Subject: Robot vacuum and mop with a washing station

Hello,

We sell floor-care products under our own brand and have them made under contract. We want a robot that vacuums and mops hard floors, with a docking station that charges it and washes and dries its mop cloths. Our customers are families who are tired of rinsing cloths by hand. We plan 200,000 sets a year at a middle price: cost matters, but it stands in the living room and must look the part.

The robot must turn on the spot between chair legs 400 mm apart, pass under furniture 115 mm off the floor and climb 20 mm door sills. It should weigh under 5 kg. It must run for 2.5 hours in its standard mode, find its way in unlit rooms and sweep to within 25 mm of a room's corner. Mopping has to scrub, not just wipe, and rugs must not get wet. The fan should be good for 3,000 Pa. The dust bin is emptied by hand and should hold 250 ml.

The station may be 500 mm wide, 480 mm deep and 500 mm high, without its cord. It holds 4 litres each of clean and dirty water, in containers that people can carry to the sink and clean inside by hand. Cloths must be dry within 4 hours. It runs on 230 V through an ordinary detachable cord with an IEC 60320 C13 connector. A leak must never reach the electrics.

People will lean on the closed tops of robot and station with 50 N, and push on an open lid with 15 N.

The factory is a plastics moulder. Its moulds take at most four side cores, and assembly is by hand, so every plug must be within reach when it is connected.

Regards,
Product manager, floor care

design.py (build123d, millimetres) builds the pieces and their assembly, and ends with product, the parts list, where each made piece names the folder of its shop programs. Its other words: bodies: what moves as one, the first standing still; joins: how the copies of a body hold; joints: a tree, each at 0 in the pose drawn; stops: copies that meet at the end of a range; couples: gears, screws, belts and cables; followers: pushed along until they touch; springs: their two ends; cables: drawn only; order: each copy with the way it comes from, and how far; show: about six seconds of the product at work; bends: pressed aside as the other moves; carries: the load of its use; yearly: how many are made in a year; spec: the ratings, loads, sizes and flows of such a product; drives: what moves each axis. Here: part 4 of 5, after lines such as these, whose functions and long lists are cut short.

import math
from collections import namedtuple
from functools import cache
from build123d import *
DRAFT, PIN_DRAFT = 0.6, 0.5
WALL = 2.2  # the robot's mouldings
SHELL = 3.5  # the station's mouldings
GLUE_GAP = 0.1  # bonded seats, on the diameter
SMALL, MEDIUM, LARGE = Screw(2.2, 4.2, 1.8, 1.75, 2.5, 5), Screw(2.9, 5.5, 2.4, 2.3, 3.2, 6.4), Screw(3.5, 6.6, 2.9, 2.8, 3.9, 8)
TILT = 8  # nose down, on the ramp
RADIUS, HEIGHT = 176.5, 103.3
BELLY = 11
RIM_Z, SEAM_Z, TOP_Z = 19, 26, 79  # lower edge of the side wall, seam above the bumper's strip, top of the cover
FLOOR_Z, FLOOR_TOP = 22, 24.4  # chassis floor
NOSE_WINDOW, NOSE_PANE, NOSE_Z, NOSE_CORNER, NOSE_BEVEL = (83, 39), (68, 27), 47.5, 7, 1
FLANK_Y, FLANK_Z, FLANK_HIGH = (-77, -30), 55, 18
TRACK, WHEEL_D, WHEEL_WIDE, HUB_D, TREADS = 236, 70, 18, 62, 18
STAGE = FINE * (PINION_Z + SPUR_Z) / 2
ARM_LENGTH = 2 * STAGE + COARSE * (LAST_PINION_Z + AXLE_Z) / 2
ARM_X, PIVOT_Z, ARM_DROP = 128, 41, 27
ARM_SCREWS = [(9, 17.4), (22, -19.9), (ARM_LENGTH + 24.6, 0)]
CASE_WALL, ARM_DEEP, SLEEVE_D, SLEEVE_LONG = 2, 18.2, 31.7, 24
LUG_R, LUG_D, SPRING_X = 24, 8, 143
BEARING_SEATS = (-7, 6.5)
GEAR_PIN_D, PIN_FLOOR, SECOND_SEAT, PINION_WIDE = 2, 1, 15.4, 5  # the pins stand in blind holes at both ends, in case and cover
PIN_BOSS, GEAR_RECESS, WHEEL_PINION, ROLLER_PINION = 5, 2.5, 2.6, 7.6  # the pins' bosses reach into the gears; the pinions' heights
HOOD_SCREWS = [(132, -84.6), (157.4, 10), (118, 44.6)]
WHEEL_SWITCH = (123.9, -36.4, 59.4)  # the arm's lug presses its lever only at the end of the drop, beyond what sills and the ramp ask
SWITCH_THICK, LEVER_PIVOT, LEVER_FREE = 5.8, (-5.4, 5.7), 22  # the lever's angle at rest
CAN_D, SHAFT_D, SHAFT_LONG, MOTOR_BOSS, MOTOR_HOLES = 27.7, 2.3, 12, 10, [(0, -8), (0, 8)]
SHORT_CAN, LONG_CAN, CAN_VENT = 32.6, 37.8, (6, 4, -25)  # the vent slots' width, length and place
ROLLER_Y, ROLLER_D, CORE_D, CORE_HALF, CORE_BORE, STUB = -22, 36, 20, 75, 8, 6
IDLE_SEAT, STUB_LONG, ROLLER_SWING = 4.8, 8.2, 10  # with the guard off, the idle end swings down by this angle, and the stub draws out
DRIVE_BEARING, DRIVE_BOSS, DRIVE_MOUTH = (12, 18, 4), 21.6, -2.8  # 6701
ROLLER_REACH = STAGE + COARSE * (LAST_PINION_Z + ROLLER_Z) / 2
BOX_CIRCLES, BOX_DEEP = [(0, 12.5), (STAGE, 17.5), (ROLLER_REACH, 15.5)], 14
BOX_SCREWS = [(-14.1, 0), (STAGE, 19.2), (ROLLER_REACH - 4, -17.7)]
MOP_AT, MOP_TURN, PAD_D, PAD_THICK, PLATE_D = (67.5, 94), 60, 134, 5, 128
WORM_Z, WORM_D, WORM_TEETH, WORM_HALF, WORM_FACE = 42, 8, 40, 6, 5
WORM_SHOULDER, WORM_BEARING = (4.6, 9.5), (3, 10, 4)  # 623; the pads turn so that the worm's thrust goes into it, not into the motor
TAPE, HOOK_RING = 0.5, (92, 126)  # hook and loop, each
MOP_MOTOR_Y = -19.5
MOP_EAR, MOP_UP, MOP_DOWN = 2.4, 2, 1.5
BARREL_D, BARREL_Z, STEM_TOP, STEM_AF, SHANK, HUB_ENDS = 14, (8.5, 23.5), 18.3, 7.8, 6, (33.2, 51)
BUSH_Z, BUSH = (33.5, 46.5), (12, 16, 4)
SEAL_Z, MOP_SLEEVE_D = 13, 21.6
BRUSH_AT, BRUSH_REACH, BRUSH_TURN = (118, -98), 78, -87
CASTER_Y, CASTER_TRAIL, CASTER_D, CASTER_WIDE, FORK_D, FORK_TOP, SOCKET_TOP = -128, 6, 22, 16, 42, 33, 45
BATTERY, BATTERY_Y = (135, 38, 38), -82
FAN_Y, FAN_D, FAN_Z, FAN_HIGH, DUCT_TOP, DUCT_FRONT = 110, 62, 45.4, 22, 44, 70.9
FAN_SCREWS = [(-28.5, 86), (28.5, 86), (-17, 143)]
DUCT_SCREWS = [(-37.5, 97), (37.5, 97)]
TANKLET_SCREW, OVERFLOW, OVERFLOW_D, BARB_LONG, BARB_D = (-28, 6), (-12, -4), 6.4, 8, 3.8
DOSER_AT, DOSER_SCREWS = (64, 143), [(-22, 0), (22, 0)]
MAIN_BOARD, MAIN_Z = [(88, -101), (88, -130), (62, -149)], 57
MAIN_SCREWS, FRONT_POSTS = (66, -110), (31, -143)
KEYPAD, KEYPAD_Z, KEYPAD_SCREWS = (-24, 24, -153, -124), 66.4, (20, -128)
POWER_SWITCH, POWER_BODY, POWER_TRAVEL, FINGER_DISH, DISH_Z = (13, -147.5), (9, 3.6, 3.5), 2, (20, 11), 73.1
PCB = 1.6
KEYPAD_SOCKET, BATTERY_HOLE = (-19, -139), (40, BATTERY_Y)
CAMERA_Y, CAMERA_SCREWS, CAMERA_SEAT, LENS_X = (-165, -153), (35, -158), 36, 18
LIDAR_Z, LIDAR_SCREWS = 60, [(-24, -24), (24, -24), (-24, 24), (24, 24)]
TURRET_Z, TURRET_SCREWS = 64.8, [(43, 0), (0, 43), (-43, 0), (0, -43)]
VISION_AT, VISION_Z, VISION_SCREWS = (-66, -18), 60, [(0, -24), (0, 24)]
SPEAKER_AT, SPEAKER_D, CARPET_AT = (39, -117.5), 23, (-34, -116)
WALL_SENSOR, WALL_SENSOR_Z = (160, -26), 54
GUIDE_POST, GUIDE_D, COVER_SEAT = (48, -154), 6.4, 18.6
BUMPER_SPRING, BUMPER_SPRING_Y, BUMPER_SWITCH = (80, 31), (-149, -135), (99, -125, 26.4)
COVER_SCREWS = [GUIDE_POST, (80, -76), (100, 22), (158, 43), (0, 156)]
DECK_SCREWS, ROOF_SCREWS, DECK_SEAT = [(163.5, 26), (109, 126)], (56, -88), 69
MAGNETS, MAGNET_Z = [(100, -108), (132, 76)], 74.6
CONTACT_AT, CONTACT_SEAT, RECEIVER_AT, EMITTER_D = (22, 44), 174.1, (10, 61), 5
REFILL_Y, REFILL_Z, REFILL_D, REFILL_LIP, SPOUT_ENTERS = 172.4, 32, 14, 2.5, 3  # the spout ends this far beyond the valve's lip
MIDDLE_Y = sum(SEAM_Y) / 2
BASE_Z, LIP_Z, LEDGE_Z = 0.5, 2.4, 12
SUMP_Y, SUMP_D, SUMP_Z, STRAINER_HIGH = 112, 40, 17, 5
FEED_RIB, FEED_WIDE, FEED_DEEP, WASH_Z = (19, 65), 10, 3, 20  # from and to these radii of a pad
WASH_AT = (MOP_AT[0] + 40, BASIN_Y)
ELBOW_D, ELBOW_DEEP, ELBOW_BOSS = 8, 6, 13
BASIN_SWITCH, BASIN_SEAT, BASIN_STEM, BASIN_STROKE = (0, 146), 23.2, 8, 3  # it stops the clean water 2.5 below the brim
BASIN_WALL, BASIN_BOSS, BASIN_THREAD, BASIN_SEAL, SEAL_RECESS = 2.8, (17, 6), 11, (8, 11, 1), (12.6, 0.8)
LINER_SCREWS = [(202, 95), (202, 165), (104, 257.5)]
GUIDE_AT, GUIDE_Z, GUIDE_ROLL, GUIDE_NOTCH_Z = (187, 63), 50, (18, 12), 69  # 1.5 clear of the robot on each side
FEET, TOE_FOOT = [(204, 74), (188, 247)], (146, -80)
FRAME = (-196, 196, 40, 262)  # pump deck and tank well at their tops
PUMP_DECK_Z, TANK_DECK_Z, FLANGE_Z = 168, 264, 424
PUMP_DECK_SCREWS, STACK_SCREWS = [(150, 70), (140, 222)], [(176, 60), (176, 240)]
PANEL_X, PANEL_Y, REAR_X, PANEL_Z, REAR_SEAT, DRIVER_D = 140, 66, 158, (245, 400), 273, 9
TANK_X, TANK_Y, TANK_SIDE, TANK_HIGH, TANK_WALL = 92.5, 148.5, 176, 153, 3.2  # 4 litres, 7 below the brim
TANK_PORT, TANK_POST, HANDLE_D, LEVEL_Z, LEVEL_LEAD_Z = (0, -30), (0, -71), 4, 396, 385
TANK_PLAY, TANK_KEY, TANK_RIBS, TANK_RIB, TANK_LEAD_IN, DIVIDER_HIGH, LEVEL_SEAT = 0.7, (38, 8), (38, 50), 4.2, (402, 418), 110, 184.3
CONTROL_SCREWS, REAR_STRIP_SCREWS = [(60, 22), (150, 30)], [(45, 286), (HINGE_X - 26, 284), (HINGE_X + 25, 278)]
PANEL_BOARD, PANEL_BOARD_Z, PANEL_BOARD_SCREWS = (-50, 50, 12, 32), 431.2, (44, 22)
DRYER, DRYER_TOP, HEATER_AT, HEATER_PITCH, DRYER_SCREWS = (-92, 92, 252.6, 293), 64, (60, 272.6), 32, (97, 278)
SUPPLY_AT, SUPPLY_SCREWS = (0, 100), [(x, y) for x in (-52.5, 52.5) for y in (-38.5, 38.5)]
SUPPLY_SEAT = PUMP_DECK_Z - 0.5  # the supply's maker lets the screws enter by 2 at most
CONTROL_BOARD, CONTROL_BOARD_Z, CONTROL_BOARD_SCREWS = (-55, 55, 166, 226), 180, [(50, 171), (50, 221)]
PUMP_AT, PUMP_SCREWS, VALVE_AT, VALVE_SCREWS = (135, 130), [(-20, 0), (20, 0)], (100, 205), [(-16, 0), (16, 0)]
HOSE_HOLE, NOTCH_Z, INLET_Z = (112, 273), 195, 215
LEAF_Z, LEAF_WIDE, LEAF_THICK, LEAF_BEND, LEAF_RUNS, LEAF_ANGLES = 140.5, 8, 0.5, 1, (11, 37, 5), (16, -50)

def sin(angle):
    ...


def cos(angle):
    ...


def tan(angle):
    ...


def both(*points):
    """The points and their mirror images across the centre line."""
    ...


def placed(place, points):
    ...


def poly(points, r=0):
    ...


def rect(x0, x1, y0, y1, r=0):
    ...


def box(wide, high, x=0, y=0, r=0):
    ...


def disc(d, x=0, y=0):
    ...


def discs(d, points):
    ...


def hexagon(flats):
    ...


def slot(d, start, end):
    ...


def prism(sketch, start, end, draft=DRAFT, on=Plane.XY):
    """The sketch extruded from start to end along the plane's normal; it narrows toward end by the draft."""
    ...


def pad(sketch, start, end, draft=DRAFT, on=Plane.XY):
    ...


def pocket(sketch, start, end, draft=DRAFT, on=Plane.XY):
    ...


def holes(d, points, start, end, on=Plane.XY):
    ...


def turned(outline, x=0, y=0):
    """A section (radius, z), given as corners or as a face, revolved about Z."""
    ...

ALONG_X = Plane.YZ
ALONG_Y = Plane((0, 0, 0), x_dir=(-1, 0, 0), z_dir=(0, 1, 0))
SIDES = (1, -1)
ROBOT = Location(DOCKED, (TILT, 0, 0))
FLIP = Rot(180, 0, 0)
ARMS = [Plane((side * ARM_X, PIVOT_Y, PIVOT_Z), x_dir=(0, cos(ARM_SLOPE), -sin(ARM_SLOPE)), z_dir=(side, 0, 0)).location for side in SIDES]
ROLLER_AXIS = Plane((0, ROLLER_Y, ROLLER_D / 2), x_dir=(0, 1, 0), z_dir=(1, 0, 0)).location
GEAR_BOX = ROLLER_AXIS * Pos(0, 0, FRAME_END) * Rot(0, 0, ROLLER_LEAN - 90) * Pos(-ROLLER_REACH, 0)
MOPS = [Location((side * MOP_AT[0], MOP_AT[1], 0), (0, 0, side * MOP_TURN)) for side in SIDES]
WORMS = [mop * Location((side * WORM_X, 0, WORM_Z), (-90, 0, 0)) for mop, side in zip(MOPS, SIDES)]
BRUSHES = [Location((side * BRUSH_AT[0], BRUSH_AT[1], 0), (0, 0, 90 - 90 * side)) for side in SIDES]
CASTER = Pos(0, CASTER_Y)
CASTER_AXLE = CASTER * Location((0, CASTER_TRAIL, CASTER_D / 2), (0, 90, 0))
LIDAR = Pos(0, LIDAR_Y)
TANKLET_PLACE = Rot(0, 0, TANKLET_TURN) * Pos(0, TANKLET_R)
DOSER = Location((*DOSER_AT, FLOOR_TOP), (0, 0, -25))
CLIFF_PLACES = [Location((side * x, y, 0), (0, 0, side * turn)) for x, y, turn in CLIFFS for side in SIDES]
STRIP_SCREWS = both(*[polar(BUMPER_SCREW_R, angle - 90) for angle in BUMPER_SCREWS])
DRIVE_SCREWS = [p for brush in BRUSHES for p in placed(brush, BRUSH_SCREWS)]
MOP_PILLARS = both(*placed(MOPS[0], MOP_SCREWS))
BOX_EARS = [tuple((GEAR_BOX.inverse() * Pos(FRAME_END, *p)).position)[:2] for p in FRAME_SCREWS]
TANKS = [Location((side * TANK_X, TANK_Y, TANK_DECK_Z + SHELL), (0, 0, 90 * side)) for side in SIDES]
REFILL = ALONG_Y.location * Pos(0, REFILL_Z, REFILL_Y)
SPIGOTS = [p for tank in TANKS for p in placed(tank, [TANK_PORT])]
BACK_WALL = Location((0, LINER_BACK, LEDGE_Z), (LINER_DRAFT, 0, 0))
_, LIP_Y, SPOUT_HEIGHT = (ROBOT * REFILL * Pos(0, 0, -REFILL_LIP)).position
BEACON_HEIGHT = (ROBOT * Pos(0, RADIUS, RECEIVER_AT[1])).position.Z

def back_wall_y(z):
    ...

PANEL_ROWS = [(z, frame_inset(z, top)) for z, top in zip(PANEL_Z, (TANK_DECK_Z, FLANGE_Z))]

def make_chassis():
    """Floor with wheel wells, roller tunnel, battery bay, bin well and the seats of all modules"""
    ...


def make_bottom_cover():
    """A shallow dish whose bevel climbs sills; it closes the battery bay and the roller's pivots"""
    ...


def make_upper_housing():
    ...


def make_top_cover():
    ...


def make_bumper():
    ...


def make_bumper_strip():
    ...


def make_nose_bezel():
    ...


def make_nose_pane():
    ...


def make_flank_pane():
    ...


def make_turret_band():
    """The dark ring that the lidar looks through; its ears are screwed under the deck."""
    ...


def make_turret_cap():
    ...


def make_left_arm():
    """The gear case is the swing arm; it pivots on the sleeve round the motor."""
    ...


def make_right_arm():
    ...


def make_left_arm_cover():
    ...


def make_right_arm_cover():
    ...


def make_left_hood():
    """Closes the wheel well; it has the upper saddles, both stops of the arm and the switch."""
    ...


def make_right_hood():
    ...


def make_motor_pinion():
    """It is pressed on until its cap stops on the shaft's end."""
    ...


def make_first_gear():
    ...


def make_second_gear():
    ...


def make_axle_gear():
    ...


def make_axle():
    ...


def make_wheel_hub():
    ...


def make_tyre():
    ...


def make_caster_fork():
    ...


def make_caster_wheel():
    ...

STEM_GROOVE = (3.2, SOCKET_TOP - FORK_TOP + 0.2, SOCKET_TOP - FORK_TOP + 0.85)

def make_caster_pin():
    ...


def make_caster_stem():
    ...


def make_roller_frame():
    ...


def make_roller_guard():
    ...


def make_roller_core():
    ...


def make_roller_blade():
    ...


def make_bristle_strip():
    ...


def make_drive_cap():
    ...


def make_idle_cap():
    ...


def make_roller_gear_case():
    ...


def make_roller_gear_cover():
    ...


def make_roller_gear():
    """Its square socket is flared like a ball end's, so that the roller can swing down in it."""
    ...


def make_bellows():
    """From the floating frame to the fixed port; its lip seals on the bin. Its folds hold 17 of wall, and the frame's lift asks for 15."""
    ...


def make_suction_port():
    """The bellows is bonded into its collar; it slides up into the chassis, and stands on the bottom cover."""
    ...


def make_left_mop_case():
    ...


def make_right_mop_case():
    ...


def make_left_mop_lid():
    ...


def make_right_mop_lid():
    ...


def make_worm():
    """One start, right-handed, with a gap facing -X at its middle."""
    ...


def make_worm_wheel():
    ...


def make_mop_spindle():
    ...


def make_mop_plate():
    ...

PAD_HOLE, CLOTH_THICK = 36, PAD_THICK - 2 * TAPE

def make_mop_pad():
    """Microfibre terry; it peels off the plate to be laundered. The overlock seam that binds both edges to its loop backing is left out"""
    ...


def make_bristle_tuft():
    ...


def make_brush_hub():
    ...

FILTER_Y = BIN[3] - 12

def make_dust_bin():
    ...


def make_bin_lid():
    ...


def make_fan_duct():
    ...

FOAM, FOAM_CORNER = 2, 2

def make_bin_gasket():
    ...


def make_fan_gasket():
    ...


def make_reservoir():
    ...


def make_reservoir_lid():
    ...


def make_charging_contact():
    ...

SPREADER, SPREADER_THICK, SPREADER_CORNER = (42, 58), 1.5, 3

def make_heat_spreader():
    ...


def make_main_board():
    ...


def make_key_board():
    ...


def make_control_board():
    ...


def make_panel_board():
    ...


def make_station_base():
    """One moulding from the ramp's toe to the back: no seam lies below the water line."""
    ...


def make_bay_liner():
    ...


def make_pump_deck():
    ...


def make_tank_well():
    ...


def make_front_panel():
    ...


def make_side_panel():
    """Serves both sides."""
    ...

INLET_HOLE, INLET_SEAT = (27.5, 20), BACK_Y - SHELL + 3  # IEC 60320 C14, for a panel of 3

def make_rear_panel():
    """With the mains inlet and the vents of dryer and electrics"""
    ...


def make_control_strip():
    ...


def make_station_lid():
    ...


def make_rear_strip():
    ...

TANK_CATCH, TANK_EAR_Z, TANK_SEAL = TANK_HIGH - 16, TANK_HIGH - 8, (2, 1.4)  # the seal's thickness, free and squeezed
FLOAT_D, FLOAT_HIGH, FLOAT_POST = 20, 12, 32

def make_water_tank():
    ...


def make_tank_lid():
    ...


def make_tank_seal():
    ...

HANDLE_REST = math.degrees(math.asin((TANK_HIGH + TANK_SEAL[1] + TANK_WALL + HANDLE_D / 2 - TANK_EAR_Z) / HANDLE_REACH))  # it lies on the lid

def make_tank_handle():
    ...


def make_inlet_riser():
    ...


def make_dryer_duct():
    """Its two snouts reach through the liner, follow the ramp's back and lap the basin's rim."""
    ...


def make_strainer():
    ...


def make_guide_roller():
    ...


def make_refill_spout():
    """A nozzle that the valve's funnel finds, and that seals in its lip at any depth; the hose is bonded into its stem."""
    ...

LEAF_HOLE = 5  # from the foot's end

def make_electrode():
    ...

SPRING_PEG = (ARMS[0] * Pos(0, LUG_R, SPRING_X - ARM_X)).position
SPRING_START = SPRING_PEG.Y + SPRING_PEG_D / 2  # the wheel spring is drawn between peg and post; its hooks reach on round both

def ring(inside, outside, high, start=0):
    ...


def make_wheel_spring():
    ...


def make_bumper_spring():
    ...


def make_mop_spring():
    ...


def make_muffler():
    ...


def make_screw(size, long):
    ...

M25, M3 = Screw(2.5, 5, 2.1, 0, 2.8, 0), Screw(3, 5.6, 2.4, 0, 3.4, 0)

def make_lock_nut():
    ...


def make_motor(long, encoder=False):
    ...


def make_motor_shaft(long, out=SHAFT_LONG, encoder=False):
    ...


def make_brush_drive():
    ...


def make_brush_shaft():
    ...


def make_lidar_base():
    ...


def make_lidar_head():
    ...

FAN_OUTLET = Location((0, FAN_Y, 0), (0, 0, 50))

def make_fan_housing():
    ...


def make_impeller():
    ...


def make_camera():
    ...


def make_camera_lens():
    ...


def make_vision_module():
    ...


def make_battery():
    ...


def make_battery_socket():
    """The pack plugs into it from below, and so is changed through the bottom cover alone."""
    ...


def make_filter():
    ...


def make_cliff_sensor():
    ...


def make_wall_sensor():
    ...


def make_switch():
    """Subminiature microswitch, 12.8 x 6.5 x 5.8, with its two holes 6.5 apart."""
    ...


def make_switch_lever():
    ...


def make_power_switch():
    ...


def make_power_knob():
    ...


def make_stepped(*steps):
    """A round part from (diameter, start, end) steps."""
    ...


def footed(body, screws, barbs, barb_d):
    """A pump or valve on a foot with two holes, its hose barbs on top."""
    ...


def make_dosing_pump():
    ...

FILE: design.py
def make_water_valve():
    with BuildPart() as valve:
        footed(VALVE_BODY, VALVE_SCREWS, VALVE_BARBS, 5)
    return valve.part


def make_refill_valve():
    """Its funnel leads the station's spout into a sealing lip; the barb stands sideways."""
    r, lip, back = REFILL_D / 2 - GLUE_GAP / 2, -REFILL_LIP, REFILL_BARB[2]
    with BuildPart() as valve:
        add(turned([(r - 0.4, 0), (r, 0), (r, -10), (3, -10), (3, back - 2.5), (0, back - 2.5), (0, back - 1.4), (1.2, back - 1.4), (1.2, -8.6), (4.2, -8.6),
                    (4.2, lip - 0.8), (2.75, lip - 0.3), (2.75, lip + 0.1)]))
        pad(disc(BARB_D, *REFILL_BARB[1:]), 2, REFILL_BARB[0], 0, ALONG_X)
        holes(2, [REFILL_BARB[1:]], 0, REFILL_BARB[0], ALONG_X)
    return valve.part


def make_basin_switch():
    """The stem holds a reed contact; its float rides between flange and collar."""
    top = 1 + BASIN_FLOAT[2] + BASIN_STROKE
    return make_stepped((BASIN_STEM, -BASIN_THREAD, 0), (15, 0, 1), (6, 1, top), (9, top, top + 1.2))


def make_basin_nut():
    with BuildPart() as nut:
        pad(hexagon(12), 0, 3, 0)
        holes(BASIN_STEM, [(0, 0)], 0, 3)
    return nut.part


BASIN_FLOAT = (6.6, 20, 7)
DOSER_BODY, DOSER_BARBS, DOSER_INLET = (34, 15, 17), [(0, 0), (10, 0)], (4.6, 9)
VALVE_BODY, VALVE_BARBS = (22, 36, 30), [(-6, 12), (-6, -12), (6, -12), (6, 12)]
REFILL_BARB = (10, 0, -13)
PUMP_BARBS, PUMP_ENDS = both((9, 20)), (-42, 50)


def make_water_pump():
    with BuildPart() as pump:
        pad(slot(14, *PUMP_SCREWS), 0, 2, 0)
        pad(box(20, 14), 0, 10, 0)
        pad(disc(CAN_D, 0, 20), PUMP_ENDS[0], 10, 0, ALONG_Y)
        pad(box(38, 36, 0, 20, 8), 10, 40, 0, ALONG_Y)
        pad(discs(5, PUMP_BARBS), 40, PUMP_ENDS[1], 0, ALONG_Y)
        holes(MEDIUM.clear, PUMP_SCREWS, 0, 2)
    return pump.part


TERMINALS, TERMINAL_TOP = [(56, 9.5 * k) for k in range(-3, 4)], 22  # live, neutral, earth, 2 x minus, 2 x plus
INLET_PINS, INLET_DEEP = [(-7, -2), (7, -2), (0, 2)], 24


def make_power_supply():
    with BuildPart() as supply:
        pad(box(129, 97), 0, 30, 0)
        pocket(rect(47.5, 65, -47, 49), 14, 30, 0)
        pad([box(9, 8, *p) for p in TERMINALS], 14, TERMINAL_TOP, 0)
        pocket([box(4, 70, -52 + 9 * k) for k in range(11)], 30, 28, 0)  # vents
        holes(3, SUPPLY_SCREWS, 0, 3)
    return supply.part


HEATER_HOLES = [(side * HEATER_PITCH / 2, side * HEATER_PITCH / 2) for side in SIDES]


def make_heater():
    with BuildPart() as heater:
        pad(box(40, 40, r=3), 0, 18, 0)
        pocket([box(1.6, 24, 3 * k) for k in range(-4, 5)], 0, 18, 0)
        holes(MEDIUM.clear, HEATER_HOLES, 0, 18)
    return heater.part


def make_dryer_fan():
    with BuildPart() as frame:
        pad(box(40, 40, r=3) - disc(37), 0, 20, 0)
        pad([disc(18), box(38, 2.4), box(2.4, 38)], 0, 3, 0)
        pad(disc(6), 3, 14, 0)
        holes(MEDIUM.clear, HEATER_HOLES, 0, 20)
    return frame.part


def make_dryer_rotor():
    with BuildPart() as rotor:
        pad(disc(18), 3.5, 19, 0)
        add([Rot(0, 0, 360 * k / 7) * Location((0, 0, 11), (50, 0, 0)) * solid for k in range(7) for solid in prism(rect(7.5, 17, -5.5, 5.5), -0.4, 0.4, 0)])
        holes(6.1, [(0, 0)], 3.5, 14.1)
    return rotor.part


def make_mains_inlet():
    """IEC 60320 C14 face."""
    wide, high = INLET_HOLE
    with BuildPart() as inlet:
        pad(box(31, 24, r=2), 0, 3, 0)
        pad(box(wide - 0.5, high - 0.5, r=2), 0, -16, 0)
        pad([poly([(side * (high / 2 - 0.3), -3.1), (side * (high / 2 + 0.5), -3.1), (side * (high / 2 - 0.3), -9)]) for side in SIDES], -6, 6, 0, ALONG_X)
        pocket(box(24.4, 16.4, r=2), 3, -14, 0)
        pad([box(2, 4, *p) for p in INLET_PINS], -INLET_DEEP, -2, 0)
    return inlet.part


def make_elbow():
    with BuildPart() as elbow:
        pad(disc(ELBOW_D - GLUE_GAP), 0, ELBOW_DEEP, 0)
        pad(disc(10), 0, -9, 0)
        pad(disc(5, 0, -5), 0, 15, 0, ALONG_Y)
        pad(disc(5.8, 0, -5), 10, 14, 6, ALONG_Y)  # barb
        holes(4, [(0, 0)], ELBOW_DEEP, -7)
        holes(3.6, [(0, -5)], 0, 15, ALONG_Y)
    return elbow.part


def make_tank_valve():
    with BuildPart() as valve:
        add(turned([(4.7, 1.5), (6.2, 0), (9.3, 0), (9.3, 1.4), (8.3, 1.4), (8.3, 14), (8.8, 14), (8, 17), (3.7, 17), (3.7, 10), (2, 10), (2, 9), (4.7, 9)]))
    return valve.part


def make_block(*size):
    with BuildPart() as block:
        pad(box(*size[:2], r=1), 0, size[2], 0)
    return block.part


def make_clip():
    with BuildPart() as clip:
        pad(disc(7).cut(disc(STEM_GROOVE[0]), rect(0, 4, -1.3, 1.3)), 0, 0.6, 0)
    return clip.part


# ---- Where the screws go
def down(points, z, frame=ROBOT):
    """Places of screws that are driven from above, their heads bearing at z."""
    return [frame * Pos(x, y, z) for x, y in points]


def up(points, z, frame=ROBOT):
    return [frame * Pos(x, y, z) * FLIP for x, y in points]


def facing(point, way, frame=Location()):
    return frame * Plane(point, z_dir=way).location


def panel_screws(row, front):
    """Screws from inside a frame into the front panel, or into the side panels."""
    z, drawn_in = PANEL_ROWS[row]
    if front:
        return [facing((x, FRAME[2] + drawn_in + SHELL + 0.02, z), (0, 1, 0)) for x in (PANEL_X, -PANEL_X)]
    return [facing((side * (FRAME[1] - drawn_in - SHELL - 0.02), MIDDLE_Y + y, z), (-side, 0, 0)) for side in SIDES for y in (-PANEL_Y, PANEL_Y)]


STATION = Location()
ARM_PLACES = [ROBOT * arm for arm in ARMS]
BRUSH_PLACES = [ROBOT * Location((side * BRUSH_AT[0], BRUSH_AT[1], 0), (0, 0, 90 + side * (BRUSH_TURN - 90))) for side in SIDES]
BUMPER_SWITCHES, WHEEL_SWITCHES = ([ROBOT * Pos(*place) * Pos(0, 0, SWITCH_THICK) * FLIP, ROBOT * Location(both(place)[1], (0, 0, 180))] for place in (BUMPER_SWITCH, WHEEL_SWITCH))
BUMPER_LEVERS, WHEEL_LEVERS = ([place * Location(LEVER_PIVOT, LEVER_FREE) for place in places] for places in (BUMPER_SWITCHES, WHEEL_SWITCHES))
LEAVES = [BACK_WALL * Plane((x, 0, LEAF_Z + LEAF_HOLE - LEDGE_Z), x_dir=(0, 0, -1), z_dir=(0, -1, 0)).location for x, _ in both(CONTACT_AT)]
ELBOWS = [Location((0, SUMP_Y, SUMP_Z - ELBOW_DEEP), (0, 0, 55)), *[Location((*p, WASH_Z - ELBOW_DEEP), (0, 0, turn)) for p, turn in zip(both(WASH_AT), (0, -90))],
          *[Location((*p, TANK_DECK_Z - ELBOW_DEEP), (0, 0, 180)) for p in SPIGOTS]]
DECK_FLOOR = PUMP_DECK_Z + SHELL
LID_UNDER = TANK_HIGH + TANK_SEAL[1]
FLOATS = [TANKS[0] * Pos(*TANK_POST, TANK_WALL), TANKS[1] * Pos(*TANK_POST, LID_UNDER - FLOAT_POST)]
WASHER = 0.8
LEVELS = [facing((FLOATS[0].position.X, TANK_Y, TANK_DECK_Z), (0, 0, -1)),
          Plane((-LEVEL_SEAT - (LEVEL_Z - TANK_DECK_Z - SHELL) * tan(PIN_DRAFT), TANK_Y, LEVEL_Z), x_dir=(0, 1, 0), z_dir=(cos(PIN_DRAFT), 0, sin(PIN_DRAFT))).location]


if __name__ == "__main__":
    def each(places, piece):
        return [place * piece for place in places]

    def on(frames, *where):
        return [frame * Pos(*p) for frame in frames for p in where]

    small, medium, longer, large = make_screw(SMALL, 6.5), make_screw(MEDIUM, 9.5), make_screw(MEDIUM, 13), make_screw(LARGE, 13)
    washer = ring(3.2, 9, WASHER)
    gear_box, roller, mops, worms = ROBOT * GEAR_BOX, ROBOT * ROLLER_AXIS, [ROBOT * mop for mop in MOPS], [ROBOT * worm for worm in WORMS]
    bearings = on(ARM_PLACES, *[(ARM_LENGTH, 0, z) for z in BEARING_SEATS])
    drive_bearing, worm_bearings = gear_box * Pos(ROLLER_REACH, 0, CASE_WALL - DRIVE_BEARING[2]), on(worms, (0, 0, WORM_SHOULDER[1]))
    wheels = on(ARM_PLACES, (ARM_LENGTH, 0, -1 - WHEEL_WIDE))

    assembly = Compound(children=[
        STATION * make_station_base(),  # Station base-1
        STATION * make_bay_liner(),  # Bay liner-1
        STATION * make_pump_deck(),  # Pump deck-1
        STATION * make_tank_well(),  # Tank well-1
        STATION * make_front_panel(),  # Front panel-1
        *each([STATION, Location((0, 2 * MIDDLE_Y, 0), (0, 0, 180))], make_side_panel()),  # Side panel
        STATION * make_rear_panel(),  # Rear panel-1
        STATION * make_control_strip(),  # Control strip-1
        STATION * make_station_lid(),  # Station lid-1
        STATION * make_rear_strip(),  # Rear strip-1
        *each(TANKS, make_water_tank()),  # Water tank
        *each(TANKS, make_tank_lid()),  # Tank lid
        *each(on(TANKS, (0, 0, TANK_HIGH + TANK_SEAL[1] - TANK_SEAL[0])), make_tank_seal()),  # Tank seal
        *each([tank * Location((0, 0, TANK_EAR_Z), (-HANDLE_REST, 0, 0)) for tank in TANKS], make_tank_handle()),  # Tank handle
        *each(on(TANKS, (*TANK_PORT, 0)), make_tank_valve()),  # Tank valve
        TANKS[1] * Pos(*TANK_PORT, 10) * make_inlet_riser(),  # Inlet riser-1
        *each(FLOATS, ring(7, FLOAT_D, FLOAT_HIGH)),  # Float
        *each([FLOATS[0] * Pos(0, 0, FLOAT_POST), FLOATS[1] * FLIP], washer),  # Float washer
        *each([FLOATS[0] * Pos(0, 0, FLOAT_POST + WASHER), FLOATS[1] * FLIP * Pos(0, 0, WASHER)], medium),  # Float screw
        *each(LEVELS, make_block(18, 10, 4)),  # Level sensor
        STATION * make_dryer_duct(),  # Dryer duct-1
        Pos(*HEATER_AT, DRYER_TOP) * make_heater(),  # Heater-1
        Pos(*HEATER_AT, DRYER_TOP + 18) * make_dryer_fan(),  # Dryer fan-1
        Pos(*HEATER_AT, DRYER_TOP + 18) * make_dryer_rotor(),  # Dryer rotor-1
        *each(down(HEATER_HOLES, DRYER_TOP + 38, Pos(*HEATER_AT)), make_screw(MEDIUM, 45)),  # Heater screw
        Pos(0, SUMP_Y, SUMP_Z) * make_strainer(),  # Strainer-1
        Pos(*BASIN_SWITCH, BASIN_SEAT) * make_basin_switch(),  # Basin switch-1
        Pos(*BASIN_SWITCH, BASIN_SEAT + 1) * ring(*BASIN_FLOAT),  # Basin float-1
        Pos(*BASIN_SWITCH, BASIN_SEAT - SEAL_RECESS[1]) * ring(*BASIN_SEAL),  # Basin seal-1
        Pos(*BASIN_SWITCH, BASIN_SEAT - BASIN_BOSS[1]) * FLIP * make_basin_nut(),  # Basin nut-1
        *each(ELBOWS, make_elbow()),  # Hose elbow
        *each(down(both(GUIDE_AT), GUIDE_Z + 0.2, STATION), make_guide_roller()),  # Guide roller
        *each(down(both(GUIDE_AT), GUIDE_Z + GUIDE_ROLL[1] + 0.4, STATION), washer),  # Guide washer
        *each(down(both(GUIDE_AT), GUIDE_Z + GUIDE_ROLL[1] + 0.4 + WASHER, STATION), medium),  # Guide screw
        *each(LEAVES, make_electrode()),  # Electrode
        *each(on(LEAVES, (LEAF_HOLE, 0, LEAF_THICK)), make_screw(M3, 10)),  # Electrode screw
        *each([leaf * FLIP for leaf in on(LEAVES, (LEAF_HOLE, 0, -SHELL))], make_lock_nut()),  # Electrode nut
        Location((0, back_wall_y(SPOUT_HEIGHT), SPOUT_HEIGHT), (90, 0, 0)) * make_refill_spout(),  # Refill spout-1
        facing((0, back_wall_y(BEACON_HEIGHT), BEACON_HEIGHT), (0, -1, 0)) * make_stepped((9 - GLUE_GAP, -5, 0), (12, -12, -SHELL - 0.3)),  # Beacon-1
        Pos(*SUPPLY_AT, DECK_FLOOR) * make_power_supply(),  # Power supply-1
        *each(up(SUPPLY_SCREWS, SUPPLY_SEAT, Pos(*SUPPLY_AT)), make_screw(M3, 6)),  # Supply screw
        Pos(0, 0, CONTROL_BOARD_Z) * make_control_board(),  # Control board-1
        *each(down(both(*CONTROL_BOARD_SCREWS), CONTROL_BOARD_Z + PCB, STATION), medium),  # Control board screw
        Pos(0, 0, PANEL_BOARD_Z) * make_panel_board(),  # Panel board-1
        *each(up(both(PANEL_BOARD_SCREWS), PANEL_BOARD_Z, STATION), small),  # Panel board screw
        *each(down(both(PUMP_AT), DECK_FLOOR, STATION), make_water_pump()),  # Water pump
        Pos(*VALVE_AT, DECK_FLOOR) * make_water_valve(),  # Water valve-1
        *each([p for at in both(PUMP_AT) for p in down(PUMP_SCREWS, DECK_FLOOR + 2, Pos(*at))] + down(VALVE_SCREWS, DECK_FLOOR + 2, Pos(*VALVE_AT)), medium),  # Pump screw
        Plane((0, INLET_SEAT, INLET_Z), x_dir=(-1, 0, 0), z_dir=(0, 1, 0)).location * make_mains_inlet(),  # Mains inlet-1
        *each(down(both(*FEET, TOE_FOOT), 3, STATION), ring(0, 10, 3, -3)),  # Foot
        *each(down(both(*LINER_SCREWS, DRYER_SCREWS), LEDGE_Z + SHELL, STATION), large),  # Liner screw
        *each(down(both(*PUMP_DECK_SCREWS), DECK_FLOOR, STATION), large),  # Pump deck screw
        *each(down(both(*STACK_SCREWS), TANK_DECK_Z - 3, STATION), large),  # Tank well screw
        *each(panel_screws(0, True) + panel_screws(1, True), large),  # Front panel screw
        *each(panel_screws(0, False) + panel_screws(1, False), large),  # Side panel screw
        *each([facing((x, REAR_SEAT + 3, z), (0, 1, 0)) for z in PANEL_Z for x in (REAR_X, -REAR_X)], large),  # Rear panel screw
        *each(up(both(*CONTROL_SCREWS), FLANGE_Z, STATION), large),  # Control strip screw
        *each(up(both(*REAR_STRIP_SCREWS), FLANGE_Z, STATION), large),  # Rear strip screw

        ROBOT * make_chassis(),  # Chassis-1
        ROBOT * make_bottom_cover(),  # Bottom cover-1
        ROBOT * make_upper_housing(),  # Upper housing-1
        ROBOT * make_top_cover(),  # Top cover-1
        *each(down(both(*MAGNETS), MAGNET_Z - 2), ring(0, 6, 2)),  # Deck magnet
        *each(down(both(*MAGNETS), MAGNET_Z), ring(0, 6, 2)),  # Cover magnet
        ROBOT * make_bumper(),  # Bumper-1
        ROBOT * make_bumper_strip(),  # Bumper strip-1
        ROBOT * make_nose_bezel(),  # Nose bezel-1
        ROBOT * make_nose_pane(),  # Nose pane-1
        *each([ROBOT, ROBOT * Location((0, 0, 2 * FLANK_Z), (0, 180, 0))], make_flank_pane()),  # Flank pane
        *each([facing((x, BUMPER_SPRING_Y[0], z), (0, 1, 0), ROBOT) for x, z in both(BUMPER_SPRING)], make_bumper_spring()),  # Bumper spring
        *each(BUMPER_SWITCHES, make_switch()),  # Bumper switch
        *each(BUMPER_LEVERS, make_switch_lever()),  # Bumper switch lever
        ROBOT * LIDAR * make_turret_band(),  # Turret band-1
        ROBOT * LIDAR * make_turret_cap(),  # Turret cap-1
        ROBOT * LIDAR * make_lidar_base(),  # Lidar base-1
        ROBOT * LIDAR * make_lidar_head(),  # Lidar head-1

        ARM_PLACES[0] * make_left_arm(),  # Left arm-1
        ARM_PLACES[1] * make_right_arm(),  # Right arm-1
        ARM_PLACES[0] * make_left_arm_cover(),  # Left arm cover-1
        ARM_PLACES[1] * make_right_arm_cover(),  # Right arm cover-1
        ROBOT * make_left_hood(),  # Left hood-1
        ROBOT * make_right_hood(),  # Right hood-1
        *each(ARM_PLACES, make_motor(SHORT_CAN, True)),  # Wheel motor
        *each(ARM_PLACES, make_motor_shaft(SHORT_CAN, WHEEL_PINION + PINION_WIDE, True)),  # Wheel motor shaft
        *each(on(ARM_PLACES, (0, 0, WHEEL_PINION)) + on([gear_box], (0, 0, ROLLER_PINION)), make_motor_pinion()),  # Motor pinion
        *each(on(ARM_PLACES, (STAGE, 0, 2.8)), make_first_gear()),  # First gear
        *each(on(ARM_PLACES, (2 * STAGE, 0, 7.2)) + [gear_box * Pos(STAGE, 0, 12.95) * FLIP], make_second_gear()),  # Second gear
        *each(on(ARM_PLACES, (ARM_LENGTH, 0, 11.55)), make_axle_gear()),  # Axle gear
        *each(on(ARM_PLACES, (STAGE, 0, PIN_FLOOR), (2 * STAGE, 0, PIN_FLOOR)), ring(0, GEAR_PIN_D, 18)),  # Gear pin
        *each(on(ARM_PLACES, (ARM_LENGTH, 0, -18.45)), make_axle()),  # Axle
        *each(bearings, ring(6, 8.2, 5)),  # Axle bearing inner
        *each(bearings, ring(8.3, 13, 5)),  # Axle bearing outer
        *each(wheels, make_wheel_hub()),  # Wheel hub
        *each(wheels, make_tyre()),  # Tyre
        *each([facing((side * SPRING_X, SPRING_START, SPRING_PEG.Z), (0, 1, 0), ROBOT) for side in SIDES], make_wheel_spring()),  # Wheel spring
        *each(WHEEL_SWITCHES, make_switch()),  # Wheel switch
        *each(WHEEL_LEVERS, make_switch_lever()),  # Wheel switch lever
        *each([p for frame in (*ARM_PLACES, gear_box) for p in down(MOTOR_HOLES, CASE_WALL, frame)], make_screw(M25, 5)),  # Motor screw
        *each([p for arm, side in zip(ARM_PLACES, SIDES) for p in down([(x, side * y) for x, y in ARM_SCREWS], ARM_DEEP + CASE_WALL, arm)] + down(BOX_SCREWS, BOX_DEEP + CASE_WALL, gear_box), small),  # Gear cover screw
        *each(down(both(*HOOD_SCREWS), PIVOT_Z + WALL), medium),  # Hood screw

        ROBOT * CASTER * make_caster_fork(),  # Caster fork-1
        ROBOT * CASTER * Pos(0, 0, FORK_TOP) * make_caster_stem(),  # Caster stem-1
        ROBOT * CASTER * Pos(0, 0, FORK_TOP + STEM_GROOVE[1] + 0.02) * make_clip(),  # Caster clip-1
        ROBOT * CASTER_AXLE * make_caster_wheel(),  # Caster wheel-1
        ROBOT * CASTER_AXLE * make_caster_pin(),  # Caster pin-1

        ROBOT * make_roller_frame(),  # Roller frame-1
        ROBOT * make_roller_guard(),  # Roller guard-1
        ROBOT * make_bellows(),  # Bellows-1
        ROBOT * make_suction_port(),  # Suction port-1
        roller * make_roller_core(),  # Roller core-1
        *each([roller * Rot(0, 0, turn) for turn in (0, 180)], make_roller_blade()),  # Roller blade
        *each([roller * Rot(0, 0, turn) for turn in (90, 270)], make_bristle_strip()),  # Bristle strip
        roller * Pos(0, 0, CORE_HALF) * make_drive_cap(),  # Drive cap-1
        roller * FLIP * Pos(0, 0, CORE_HALF) * make_idle_cap(),  # Idle cap-1

        roller * FLIP * Pos(0, 0, CORE_HALF + IDLE_SEAT) * ring(5, 7.6, 4),  # Roller bearing inner-1
        roller * FLIP * Pos(0, 0, CORE_HALF + IDLE_SEAT) * ring(7.7, 13, 4),  # Roller bearing outer-1
        gear_box * make_roller_gear_case(),  # Roller gear case-1
        gear_box * make_roller_gear_cover(),  # Roller gear cover-1
        gear_box * Pos(ROLLER_REACH, 0, 0) * make_roller_gear(),  # Roller gear-1
        drive_bearing * ring(DRIVE_BEARING[0], 14.4, DRIVE_BEARING[2]),  # Drive bearing inner-1
        drive_bearing * ring(14.5, *DRIVE_BEARING[1:]),  # Drive bearing outer-1
        gear_box * Pos(STAGE, 0, PIN_FLOOR) * ring(0, GEAR_PIN_D, 14),  # Roller gear pin-1
        gear_box * make_motor(LONG_CAN),  # Roller motor-1
        gear_box * make_motor_shaft(LONG_CAN, ROLLER_PINION + PINION_WIDE),  # Roller motor shaft-1
        *each(down(BOX_EARS, CASE_WALL, gear_box), medium),  # Gear case screw

        mops[0] * make_left_mop_case(),  # Left mop case-1
        mops[1] * make_right_mop_case(),  # Right mop case-1
        mops[0] * make_left_mop_lid(),  # Left mop lid-1
        mops[1] * make_right_mop_lid(),  # Right mop lid-1
        *each(on(worms, (0, 0, MOP_MOTOR_Y)), make_motor(SHORT_CAN)),  # Mop motor
        *each(on(worms, (0, 0, MOP_MOTOR_Y)), make_motor_shaft(SHORT_CAN)),  # Mop motor shaft
        *each([worms[0], worms[1] * Rot(0, 0, 180)], make_worm()),  # Worm
        *each(worm_bearings, ring(WORM_BEARING[0], 5.6, WORM_BEARING[2])),  # Worm bearing inner
        *each(worm_bearings, ring(5.7, *WORM_BEARING[1:])),  # Worm bearing outer
        *each(mops, make_worm_wheel()),  # Worm wheel
        *each(on(mops, *[(0, 0, z) for z in BUSH_Z]), ring(*BUSH)),  # Mop bush
        *each(on(mops, (0, 0, SEAL_Z)), ring(BARREL_D, 18, 3)),  # Mop seal
        *each(mops, make_mop_spindle()),  # Mop spindle
        *each(on(mops, (0, 0, BARREL_Z[1])), make_mop_spring()),  # Mop spring
        *each(on(mops, (0, 0, HUB_ENDS[1] + MOP_DOWN)), washer),  # Spindle washer
        *each(on(mops, (0, 0, HUB_ENDS[1] + MOP_DOWN + WASHER)), medium),  # Spindle screw
        *each(on(mops, (0, 0, STEM_TOP)), ring(0, 6, 3)),  # Mop magnet
        *each(mops, make_mop_plate()),  # Mop plate
        *each(on(mops, (0, 0, STEM_TOP - 10)), ring(0, 4, 10)),  # Plate pin
        *each(mops, make_mop_pad()),  # Mop pad
        *each(mops, ring(PAD_HOLE, PAD_D, TAPE, CLOTH_THICK)),  # Loop backing
        *each(mops, ring(*HOOK_RING, TAPE, CLOTH_THICK + TAPE)),  # Hook tape
        *each(down(MOP_PILLARS, WORM_Z + MOP_EAR), longer),  # Mop drive screw

        *each([ROBOT * brush for brush in BRUSHES], make_brush_drive()),  # Brush drive
        *each(BRUSH_PLACES, make_brush_shaft()),  # Brush shaft
        *each(BRUSH_PLACES, make_brush_hub()),  # Brush hub
        *each([brush * Rot(0, 0, 120 * k) for brush in BRUSH_PLACES for k in range(3)], make_bristle_tuft()),  # Bristle tuft
        *each(down(DRIVE_SCREWS, FLOOR_TOP + 2), medium),  # Brush drive screw

        ROBOT * make_dust_bin(),  # Dust bin-1
        ROBOT * make_bin_lid(),  # Bin lid-1
        ROBOT * Pos(0, FILTER_Y, FLOOR_TOP + 2) * make_filter(),  # Filter-1
        ROBOT * make_fan_duct(),  # Fan duct-1
        ROBOT * ALONG_Y.location * Pos(0, 34.2, DUCT_FRONT + 0.1 - FOAM) * make_bin_gasket(),  # Bin gasket-1
        ROBOT * Pos(0, FAN_Y, DUCT_TOP) * make_fan_gasket(),  # Fan gasket-1
        ROBOT * make_fan_housing(),  # Fan housing-1
        ROBOT * Pos(0, FAN_Y) * make_impeller(),  # Impeller-1
        ROBOT * FAN_OUTLET * ALONG_X.location * Pos(0, FAN_Z + 7.3, 38) * make_muffler(),  # Muffler-1
        *each(down(DUCT_SCREWS + placed(DOSER, DOSER_SCREWS), FLOOR_TOP + 2), medium),  # Duct screw
        *each(down(FAN_SCREWS, DUCT_TOP + 10), medium),  # Fan screw
        ROBOT * TANKLET_PLACE * make_reservoir(),  # Reservoir-1
        ROBOT * TANKLET_PLACE * make_reservoir_lid(),  # Reservoir lid-1
        *each(up([TANKLET_SCREW], FLOOR_Z, ROBOT * TANKLET_PLACE), medium),  # Reservoir screw
        ROBOT * DOSER * make_dosing_pump(),  # Dosing pump-1
        ROBOT * REFILL * make_refill_valve(),  # Refill valve-1

        ROBOT * Pos(0, BATTERY_Y, BELLY + WALL) * make_battery(),  # Battery-1
        ROBOT * Pos(*BATTERY_HOLE) * make_battery_socket(),  # Battery socket-1
        *each([facing((x, CONTACT_SEAT, z), (0, 1, 0), ROBOT) for x, z in both(CONTACT_AT)], make_charging_contact()),  # Charging contact
        ROBOT * Pos(0, 0, MAIN_Z) * make_main_board(),  # Main board-1
        ROBOT * Pos(0, 0, KEYPAD_Z) * make_key_board(),  # Key board-1
        ROBOT * Pos(*POWER_SWITCH, KEYPAD_Z + PCB) * make_power_switch(),  # Power switch-1
        ROBOT * Pos(*POWER_SWITCH, KEYPAD_Z + PCB) * Pos(-POWER_TRAVEL / 2, 0) * make_power_knob(),  # Power knob-1
        ROBOT * make_camera(),  # Camera-1
        *each([facing((x, CAMERA_Y[0], NOSE_Z), (0, -1, 0), ROBOT) for x in (LENS_X, -LENS_X)], make_camera_lens()),  # Camera lens
        ROBOT * Pos(*VISION_AT, VISION_Z) * make_vision_module(),  # Vision module-1
        ROBOT * Pos(*VISION_AT, VISION_Z + 4) * make_heat_spreader(),  # Heat spreader-1
        ROBOT * Pos(*SPEAKER_AT, FLOOR_TOP) * make_stepped((SPEAKER_D, 0, 2), (13, 2, 5)),  # Speaker-1
        *each([ROBOT * place for place in CLIFF_PLACES], make_cliff_sensor()),  # Cliff sensor
        ROBOT * Pos(*CARPET_AT, 0) * make_stepped((14 - GLUE_GAP, BELLY + 1, FLOOR_TOP + 3), (16, FLOOR_TOP + 3, FLOOR_TOP + 5)),  # Carpet sensor-1
        *each(down(both(WALL_SENSOR), WALL_SENSOR_Z + 1), make_wall_sensor()),  # Wall sensor
        *each([facing((x, RADIUS - 0.9, z), (0, 1, 0), ROBOT) for x, z in both(RECEIVER_AT)], make_stepped((7 - GLUE_GAP, -8, 0))),  # Dock receiver
        facing((0, RADIUS - 0.9, RECEIVER_AT[1]), (0, 1, 0), ROBOT) * make_stepped((EMITTER_D - GLUE_GAP, -8, 0)),  # Dock emitter-1
        *each(down(both(CAMERA_SCREWS), CAMERA_SEAT + 2) + down(both(WALL_SENSOR), WALL_SENSOR_Z + 2) + down(LIDAR_SCREWS, LIDAR_Z + 2, ROBOT * LIDAR), medium),  # Sensor screw
        *each(down(VISION_SCREWS, VISION_Z + 4 + SPREADER_THICK, ROBOT * Pos(*VISION_AT)), longer),  # Vision screw
        *each(down(both(MAIN_SCREWS), MAIN_Z + PCB), medium),  # Main board screw
        *each(up(both(KEYPAD_SCREWS), KEYPAD_Z), small),  # Key board screw
        *each(up(TURRET_SCREWS, TURRET_Z, ROBOT * LIDAR), medium),  # Turret screw
        *each(down(both(*DECK_SCREWS, ROOF_SCREWS), DECK_SEAT + 2), medium),  # Deck screw
        *each(down(both(FRONT_POSTS), MAIN_Z + PCB + 2), longer),  # Front deck screw
        *each(up(STRIP_SCREWS, SEAM_Z - 1.8), small),  # Bumper screw
        *each(up(both(*COVER_SCREWS), COVER_SEAT - 2), medium),  # Bottom cover screw
    ])


# ---- The product
WHITE, PEARL, GREY, SILVER, BLACK, INSIDE = "#f6f8fb plastic", "#eceef2 plastic", "#76797e paint", "#a9aeb7 paint", "#1b1c1e plastic", "#d9dbde plastic"
PIECES = {}


def made(material, finish, *names, **more):
    PIECES.update({name: {"folder": name.lower().replace(" ", "_"), "material": material, "finish": finish, **more} for name in names})


def bought(title, *names, **more):
    PIECES.update({name: {"bought": title, **more} for name in names})


def unit(title, material, finish, **grams):
    for name, mass in grams.items():
        bought(title, name.replace("_", " "), material=material, finish=finish, grams=mass)


made("ABS", WHITE, "Front panel", "Tank lid", "Top cover")
made("PC-ABS", WHITE, "Station base")
made("PC-ABS V0", WHITE, "Rear panel")
made("ABS", GREY, "Side panel")
made("ABS", SILVER, "Control strip")
made("PC-ABS", SILVER, "Station lid", "Rear strip")
made("PC-ABS V0", "#4a4d52 plastic", "Bay liner")
made("PBT-GF30 V0", INSIDE, "Pump deck", "Tank well")  # they bear 8 kg of water for years, round the mains supply
made("PPS-GF40", BLACK, "Dryer duct")
made("ABS", "#b9cbd8 plastic", "Water tank", "Reservoir", "Reservoir lid")
made("ABS", PEARL, "Bumper", "Bumper strip", "Upper housing", "Bottom cover")
made("PC-ABS", INSIDE, "Chassis")
made("ABS", INSIDE, "Left hood", "Right hood", "Mop plate", "Roller core")
made("ABS", "#55595f plastic", "Roller frame", "Roller guard", "Suction port", "Fan duct")
made("PA6-GF30", "#55595f plastic", "Left arm", "Right arm", "Left arm cover", "Right arm cover", "Wheel hub", "Roller gear case", "Roller gear cover")
made("PC", BLACK, "Nose bezel", "Turret band", "Flank pane")  # a grade that passes infrared
made("PC", PEARL, "Turret cap")
made("PC", "clear", "Nose pane", "Dust bin", "Bin lid")
made("PA6-GF30", "#2c2e31 plastic", "Left mop case", "Right mop case", "Left mop lid", "Right mop lid")
made("acetal (POM)", "#f2efe6 plastic", "First gear", "Axle gear", "Roller gear", "Worm wheel", "Caster fork", "Drive cap", "Idle cap", "Guide roller")
made("PA6", "#d8cfae plastic", "Motor pinion", "Second gear", "Mop spindle")
made("PA6", BLACK, "Caster wheel")
made("acetal (POM)", "#3f7fc4 plastic", "Strainer")  # it sinks
made("TPE", "#2a2b2d rubber", "Tyre", "Bellows")
made("TPE", "#3f7fc4 plastic", "Roller blade")
made("TPU", PEARL, "Brush hub")
made("TPE", "#c9ccd0 plastic", "Refill spout")  # 70 Shore A
made("foam", "#3a3a3c plastic", "Bin gasket", "Fan gasket", "Muffler", "Tank seal")
made("fabric", "#eeeae0 plastic", "Mop pad")
made("cold-heading steel C10C", "zinc steel", "Axle", "Caster stem", "Caster pin")
made("brass C260", "nickel", "Charging contact")
made("brass C360", "brass", "Worm")
made("phosphor bronze", "nickel", "Electrode", flexible=True)
made("aluminium 5052-H32", "aluminium", "Heat spreader")
made("stainless steel 304", "stainless steel", "Inlet riser", "Mop spring")
made("stainless steel 304", "stainless steel", "Tank handle", flexible=True)  # sprung into its holes
made("spring steel", "steel", "Wheel spring", "Bumper spring")
made("FR4", "green", "Main board", "Key board", "Control board", "Panel board")

unit("brushed DC motor 365, 14.4 V, 4500 rpm, 8 mN m, with knurled shaft and Hall encoder", "steel", "zinc steel", Wheel_motor=62, Wheel_motor_shaft=3)
unit("brushed DC motor 365, 14.4 V, 7200 rpm, 8 mN m", "steel", "zinc steel", Mop_motor=58, Mop_motor_shaft=2)
unit("brushed DC motor 385, 14.4 V, 10300 rpm, 10 mN m, with knurled shaft", "steel", "zinc steel", Roller_motor=75, Roller_motor_shaft=2)
for motor in ("Wheel motor", "Mop motor", "Roller motor"):
    PIECES[motor]["threads"] = [{"male": False, "d": 2.5, "pitch": 0.45, "from": [x, y, 0], "to": [x, y, -3]} for x, y in MOTOR_HOLES]
unit("side brush gear motor 14.4 V, 150 rpm, 0.03 N m", "abs", "#55595f plastic", Brush_drive=48, Brush_shaft=2)
unit("time-of-flight lidar 5 V, 5 Hz, with brushless motor", "pc", BLACK, Lidar_base=70, Lidar_head=45)
unit("brushless suction fan motor 14.4 V 25 W, 3000 Pa, 18000 rpm", "pc", "#2c2e31 plastic", Fan_housing=130, Impeller=15)
unit("camera and depth module 5 V", "pc", "#2a2b2e plastic", Camera=28)
unit("camera and depth module 5 V", "glass", "#686b70 plastic", Camera_lens=1)
unit("vision processor module with Wi-Fi, 5 V 3 W", "fr4", "#1f5c3a plastic", Vision_module=22)
unit("lithium-ion pack 4S2P 14.8 V 5200 mAh with protection board and thermistor", "pvc", "#2d6fd2 plastic", Battery=400)
unit("blind-mate battery socket 16 mm, 5 ways, 15 A", "pa6", BLACK, Battery_socket=2)
unit("pleated three-layer filter 120 x 44 x 8", "paper", "#f3f0e6 plastic", Filter=14)
unit("infrared cliff sensor 3.3 V, clip-in", "pc", BLACK, Cliff_sensor=3)
unit("ultrasonic carpet sensor 3.3 V", "aluminium", "aluminium", Carpet_sensor=5)
unit("infrared wall sensor 3.3 V", "pc", BLACK, Wall_sensor=3)
unit("infrared dock receiver 3.3 V", "pc", BLACK, Dock_receiver=1)
unit("infrared dock emitter, 940 nm LED 20 mA", "pc", BLACK, Dock_emitter=0.5)
unit("slide switch with detent, 9 x 3.6 x 3.5, knob 4.6 long, 30 V 0.3 A", "pa6", BLACK, Power_switch=0.3, Power_knob=0.1)
unit("hook and loop fastener, die-cut rings, the hook side self-adhesive", "nylon", "#e4e4e0 plastic", Hook_tape=1.5, Loop_backing=2.5)
unit("small loudspeaker 23 x 5, 8 ohm, 1 W", "steel", "zinc steel", Speaker=4)
unit("subminiature microswitch with lever, 12.8 x 6.5 x 5.8, 3 A", "pbt", BLACK, Bumper_switch=0.5, Wheel_switch=0.5)
bought(PIECES["Wheel switch"]["bought"], "Bumper switch lever", "Wheel switch lever", material="stainless steel", finish="steel", grams=0.1)
unit("peristaltic dosing pump 5 V 1 W, two outlets", "pom", BLACK, Dosing_pump=24)
unit("elbow check valve for 3 mm hose, with funnel and lip seal for a 6 mm nozzle", "pc", "#8b8f96 plastic", Refill_valve=1.5)
bought("nylon bristle strip with T foot, 150 long", "Bristle strip", material="nylon bristles", finish="#9aa0a8 plastic", grams=4, flexible=True)
bought("nylon bristle tuft, 50 long", "Bristle tuft", material="nylon bristles", finish="#dfe2e7 plastic", grams=0.4, flexible=True)
unit("sintered bronze bush 12 x 16 x 4", "bronze", "bronze", Mop_bush=2.4)
unit("lip seal 14 x 18 x 3, NBR", "rubber NBR", "black rubber", Mop_seal=0.5)
unit("enclosed power supply 24 V 108 W, 4.5 A, with input fuse, 129 x 97 x 30", "aluminium", "aluminium", Power_supply=340)
PIECES["Power supply"]["threads"] = [{"male": False, "d": 3, "pitch": 0.5, "from": [x, y, 0], "to": [x, y, 2]} for x, y in SUPPLY_SCREWS]
unit("IEC appliance inlet C14, 10 A, snap-in, 3 mm panel", "pa6", BLACK, Mains_inlet=12)
unit("diaphragm water pump 24 V 6 W, 400 ml/min", "pp", "#2c2e31 plastic", Water_pump=190)
unit("twin solenoid valve 24 V 3 W a coil, both normally closed, one inlet, two outlets on one side and one on the other", "pp", "#2c2e31 plastic", Water_valve=75)
unit("PTC air heater 24 V 40 W with thermostat and thermal fuse", "aluminium", "aluminium", Heater=48)
unit("brushless axial fan motor 40 x 40 x 20, 24 V 1.5 W", "pbt", BLACK, Dryer_fan=22, Dryer_rotor=8)
unit("infrared dock beacon 5 V with receiver", "pc", BLACK, Beacon=2)
unit("linear Hall level sensor 3.3 V, 20 mT", "abs", BLACK, Level_sensor=2)  # full, not full and no tank read differently
unit("miniature reed float switch, stem M8 x 1, float 20 x 7, 50 V 0.5 A", "pp", "#e8e4d6 plastic", Basin_switch=2, Basin_float=1.2)
unit("plastic panel nut M8 x 1", "pp", "#e8e4d6 plastic", Basin_nut=0.2)
unit("silicone sealing washer 8 x 11 x 1", "silicone", "#c9ccd0 plastic", Basin_seal=0.1)
PIECES["Basin switch"]["threads"] = [{"male": True, "d": BASIN_STEM, "pitch": 1, "from": [0, 0, -2], "to": [0, 0, -BASIN_THREAD]}]
PIECES["Basin nut"]["threads"] = [{"male": False, "d": BASIN_STEM, "pitch": 1, "from": [0, 0, 0], "to": [0, 0, 3]}]
unit("level float 20 x 12 with magnet", "pp", "#e8e4d6 plastic", Float=2.5)
unit("silicone grommet valve for a 16 mm hole, opened by a 10 x 9 spigot", "silicone", "#c9ccd0 plastic", Tank_valve=3)
unit("hose elbow 8 mm, for 4 mm hose", "abs", "#f2efe6 plastic", Hose_elbow=1.5)
bought("BEARING 686 2RS", "Axle bearing inner", "Axle bearing outer")
bought("BEARING 695 2RS", "Roller bearing inner", "Roller bearing outer")
bought("BEARING 623 2RS", "Worm bearing inner", "Worm bearing outer")
unit("ball bearing 6701 2RS, 12 x 18 x 4", "steel", "steel", Drive_bearing_inner=1.3, Drive_bearing_outer=1.8)
bought("ISO2338 2x18", "Gear pin")
bought("ISO2338 2x14", "Roller gear pin")
unit("grooved pin 4 x 10, ISO 8740, magnetic stainless steel 1.4104", "steel", "steel", Plate_pin=1)
bought("DIN6799 3.2", "Caster clip")
bought("MAGNET 6x2", "Deck magnet", "Cover magnet")
bought("MAGNET 6x3", "Mop magnet")
bought("FOOT 10x3", "Foot")
bought("large washer ISO 7093 M3, stainless", "Float washer", "Guide washer", "Spindle washer", material="stainless steel", finish="steel", grams=0.35)
bought("ISO7045 M2.5x5", "Motor screw")  # with a locking patch
bought("ISO7045 M3x6", "Supply screw")
bought("TAPPING 2.2x6.5", "Gear cover screw", "Key board screw", "Bumper screw", "Panel board screw")
bought("ISO7045 M3x10 A2", "Electrode screw")
bought("ISO10511 M3 stainless", "Electrode nut")
bought("TAPPING 2.9x9.5 A2", "Float screw", "Guide screw")
bought("TAPPING 2.9x9.5", "Control board screw", "Pump screw", "Hood screw", "Gear case screw", "Spindle screw", "Brush drive screw", "Duct screw",
       "Fan screw", "Reservoir screw", "Sensor screw", "Main board screw", "Turret screw", "Deck screw", "Bottom cover screw")
bought("TAPPING 2.9x13", "Mop drive screw", "Vision screw", "Front deck screw")
bought("TAPPING 2.9x45", "Heater screw")
bought("TAPPING 3.5x13", "Liner screw", "Pump deck screw", "Tank well screw", "Front panel screw", "Side panel screw", "Rear panel screw", "Control strip screw", "Rear strip screw")


def copies(name, last, first=1):
    return [f"{name}-{k}" for k in range(first, last + 1)]


def sets(count, *names):
    return [copy for name in names for copy in copies(name, count)]


def numbered(k, *names):
    return [f"{name}-{k}" for name in names]


def at(*point, frame=ROBOT):
    return [round(v, 3) for v in (frame * Pos(*point)).position]


def way(*vector, frame=ROBOT):
    return [round(v, 5) for v in (frame * Pos(*vector)).position - frame.position]


UP, DOWN, AHEAD, ASTERN, LEFT, RIGHT = way(0, 0, 1), way(0, 0, -1), way(0, -1, 0), way(0, 1, 0), [1, 0, 0], [-1, 0, 0]
ABOVE, BELOW, FRONT, BACK = [0, 0, 1], [0, 0, -1], [0, -1, 0], [0, 1, 0]
TAIL = (146, CONTACT_AT[1])  # the robot drives down the ramp and pitches about this line, above its trailing pads, until it stands level
TRAVEL = round((at(0, *TAIL)[2] - TAIL[1]) / sin(TILT), 1)
PADS_UP = {"left mop float": MOP_UP, "right mop float": MOP_UP}  # as they ride over the chocks
ROLLER_UP = 1.2  # degrees: blades and bristles are drawn straight, so on the floor their frame stands higher
OUT = {**PADS_UP, "roller float": ROLLER_UP, "travel.turn": TILT, "travel.slide": TRAVEL}


def hinge(name, on, place, axis, **more):
    return {"name": name, "type": "hinge", "on": on, "moves": name, "at": place, "axis": axis, **more}


def slide(name, on, place, axis, span, **more):
    return {**hinge(name, on, place, axis, range=span, **more), "type": "slide"}


def mesh(follows, drive, ratio, *between):
    return {"follows": follows, "drive": drive, "ratio": ratio, "between": list(between)}


def stop(joint, value, *between):
    return {"joint": joint, "at": value, "between": list(between)}


def put(names, direction=None, travel=60, **more):
    return {"put": [names] if isinstance(names, str) else names, **({"from": direction, "travel": travel} if direction else {}), **more}


def group(name, *steps):
    return {"group": name, "steps": list(steps)}


bodies = {
    "station": ["Station base-1"],
    "robot": [*numbered(1, "Chassis", "Bottom cover", "Upper housing", "Top cover", "Turret band", "Turret cap", "Lidar base", "Left hood", "Right hood",
                        "Left mop case", "Right mop case", "Left mop lid", "Right mop lid", "Dust bin", "Bin lid", "Filter", "Fan duct", "Bin gasket", "Fan gasket",
                        "Fan housing", "Muffler", "Reservoir", "Reservoir lid", "Reservoir screw", "Dosing pump", "Refill valve", "Battery", "Main board", "Key board",
                        "Camera", "Vision module", "Heat spreader", "Speaker", "Carpet sensor", "Bellows", "Suction port", "Battery socket", "Dock emitter", "Power switch"),
              *sets(2, "Bumper spring", "Bumper switch", "Wheel spring", "Wheel switch", "Mop motor", "Worm bearing outer", "Mop seal", "Brush drive", "Charging contact", "Camera lens",
                    "Wall sensor", "Dock receiver", "Vision screw", "Main board screw", "Key board screw", "Front deck screw"),
              *sets(3, "Fan screw"), *sets(4, "Deck magnet", "Cover magnet", "Mop bush", "Duct screw", "Turret screw"),
              *sets(6, "Hood screw", "Brush drive screw", "Cliff sensor", "Deck screw"), *sets(8, "Mop drive screw", "Sensor screw"), *sets(9, "Bottom cover screw")],
    "bumper": [*numbered(1, "Bumper", "Bumper strip", "Nose bezel", "Nose pane"), *copies("Flank pane", 2), *copies("Bumper screw", 4)],
    "lidar": ["Lidar head-1"],
    "fan": ["Impeller-1"],
    "caster swivel": numbered(1, "Caster fork", "Caster stem", "Caster clip", "Caster pin"),
    "caster wheel": ["Caster wheel-1"],
    "roller float": [*numbered(1, "Roller frame", "Roller guard", "Roller bearing outer", "Drive bearing outer", "Roller gear case", "Roller gear cover", "Roller gear pin", "Roller motor"),
                     *copies("Gear case screw", 2), *copies("Motor screw", 6, 5), *copies("Gear cover screw", 9, 7)],
    "roller": [*numbered(1, "Roller core", "Drive cap", "Idle cap", "Roller bearing inner", "Roller gear", "Drive bearing inner"), *copies("Roller blade", 2), *copies("Bristle strip", 2)],
    "roller idler": ["Second gear-3"],
    "roller rotor": ["Roller motor shaft-1", "Motor pinion-3"],
    "lid": ["Station lid-1"],
    "dryer": ["Dryer rotor-1"],
    "basin float": ["Basin float-1"],
    "power": ["Power knob-1"],
}
gear_box = ROBOT * GEAR_BOX
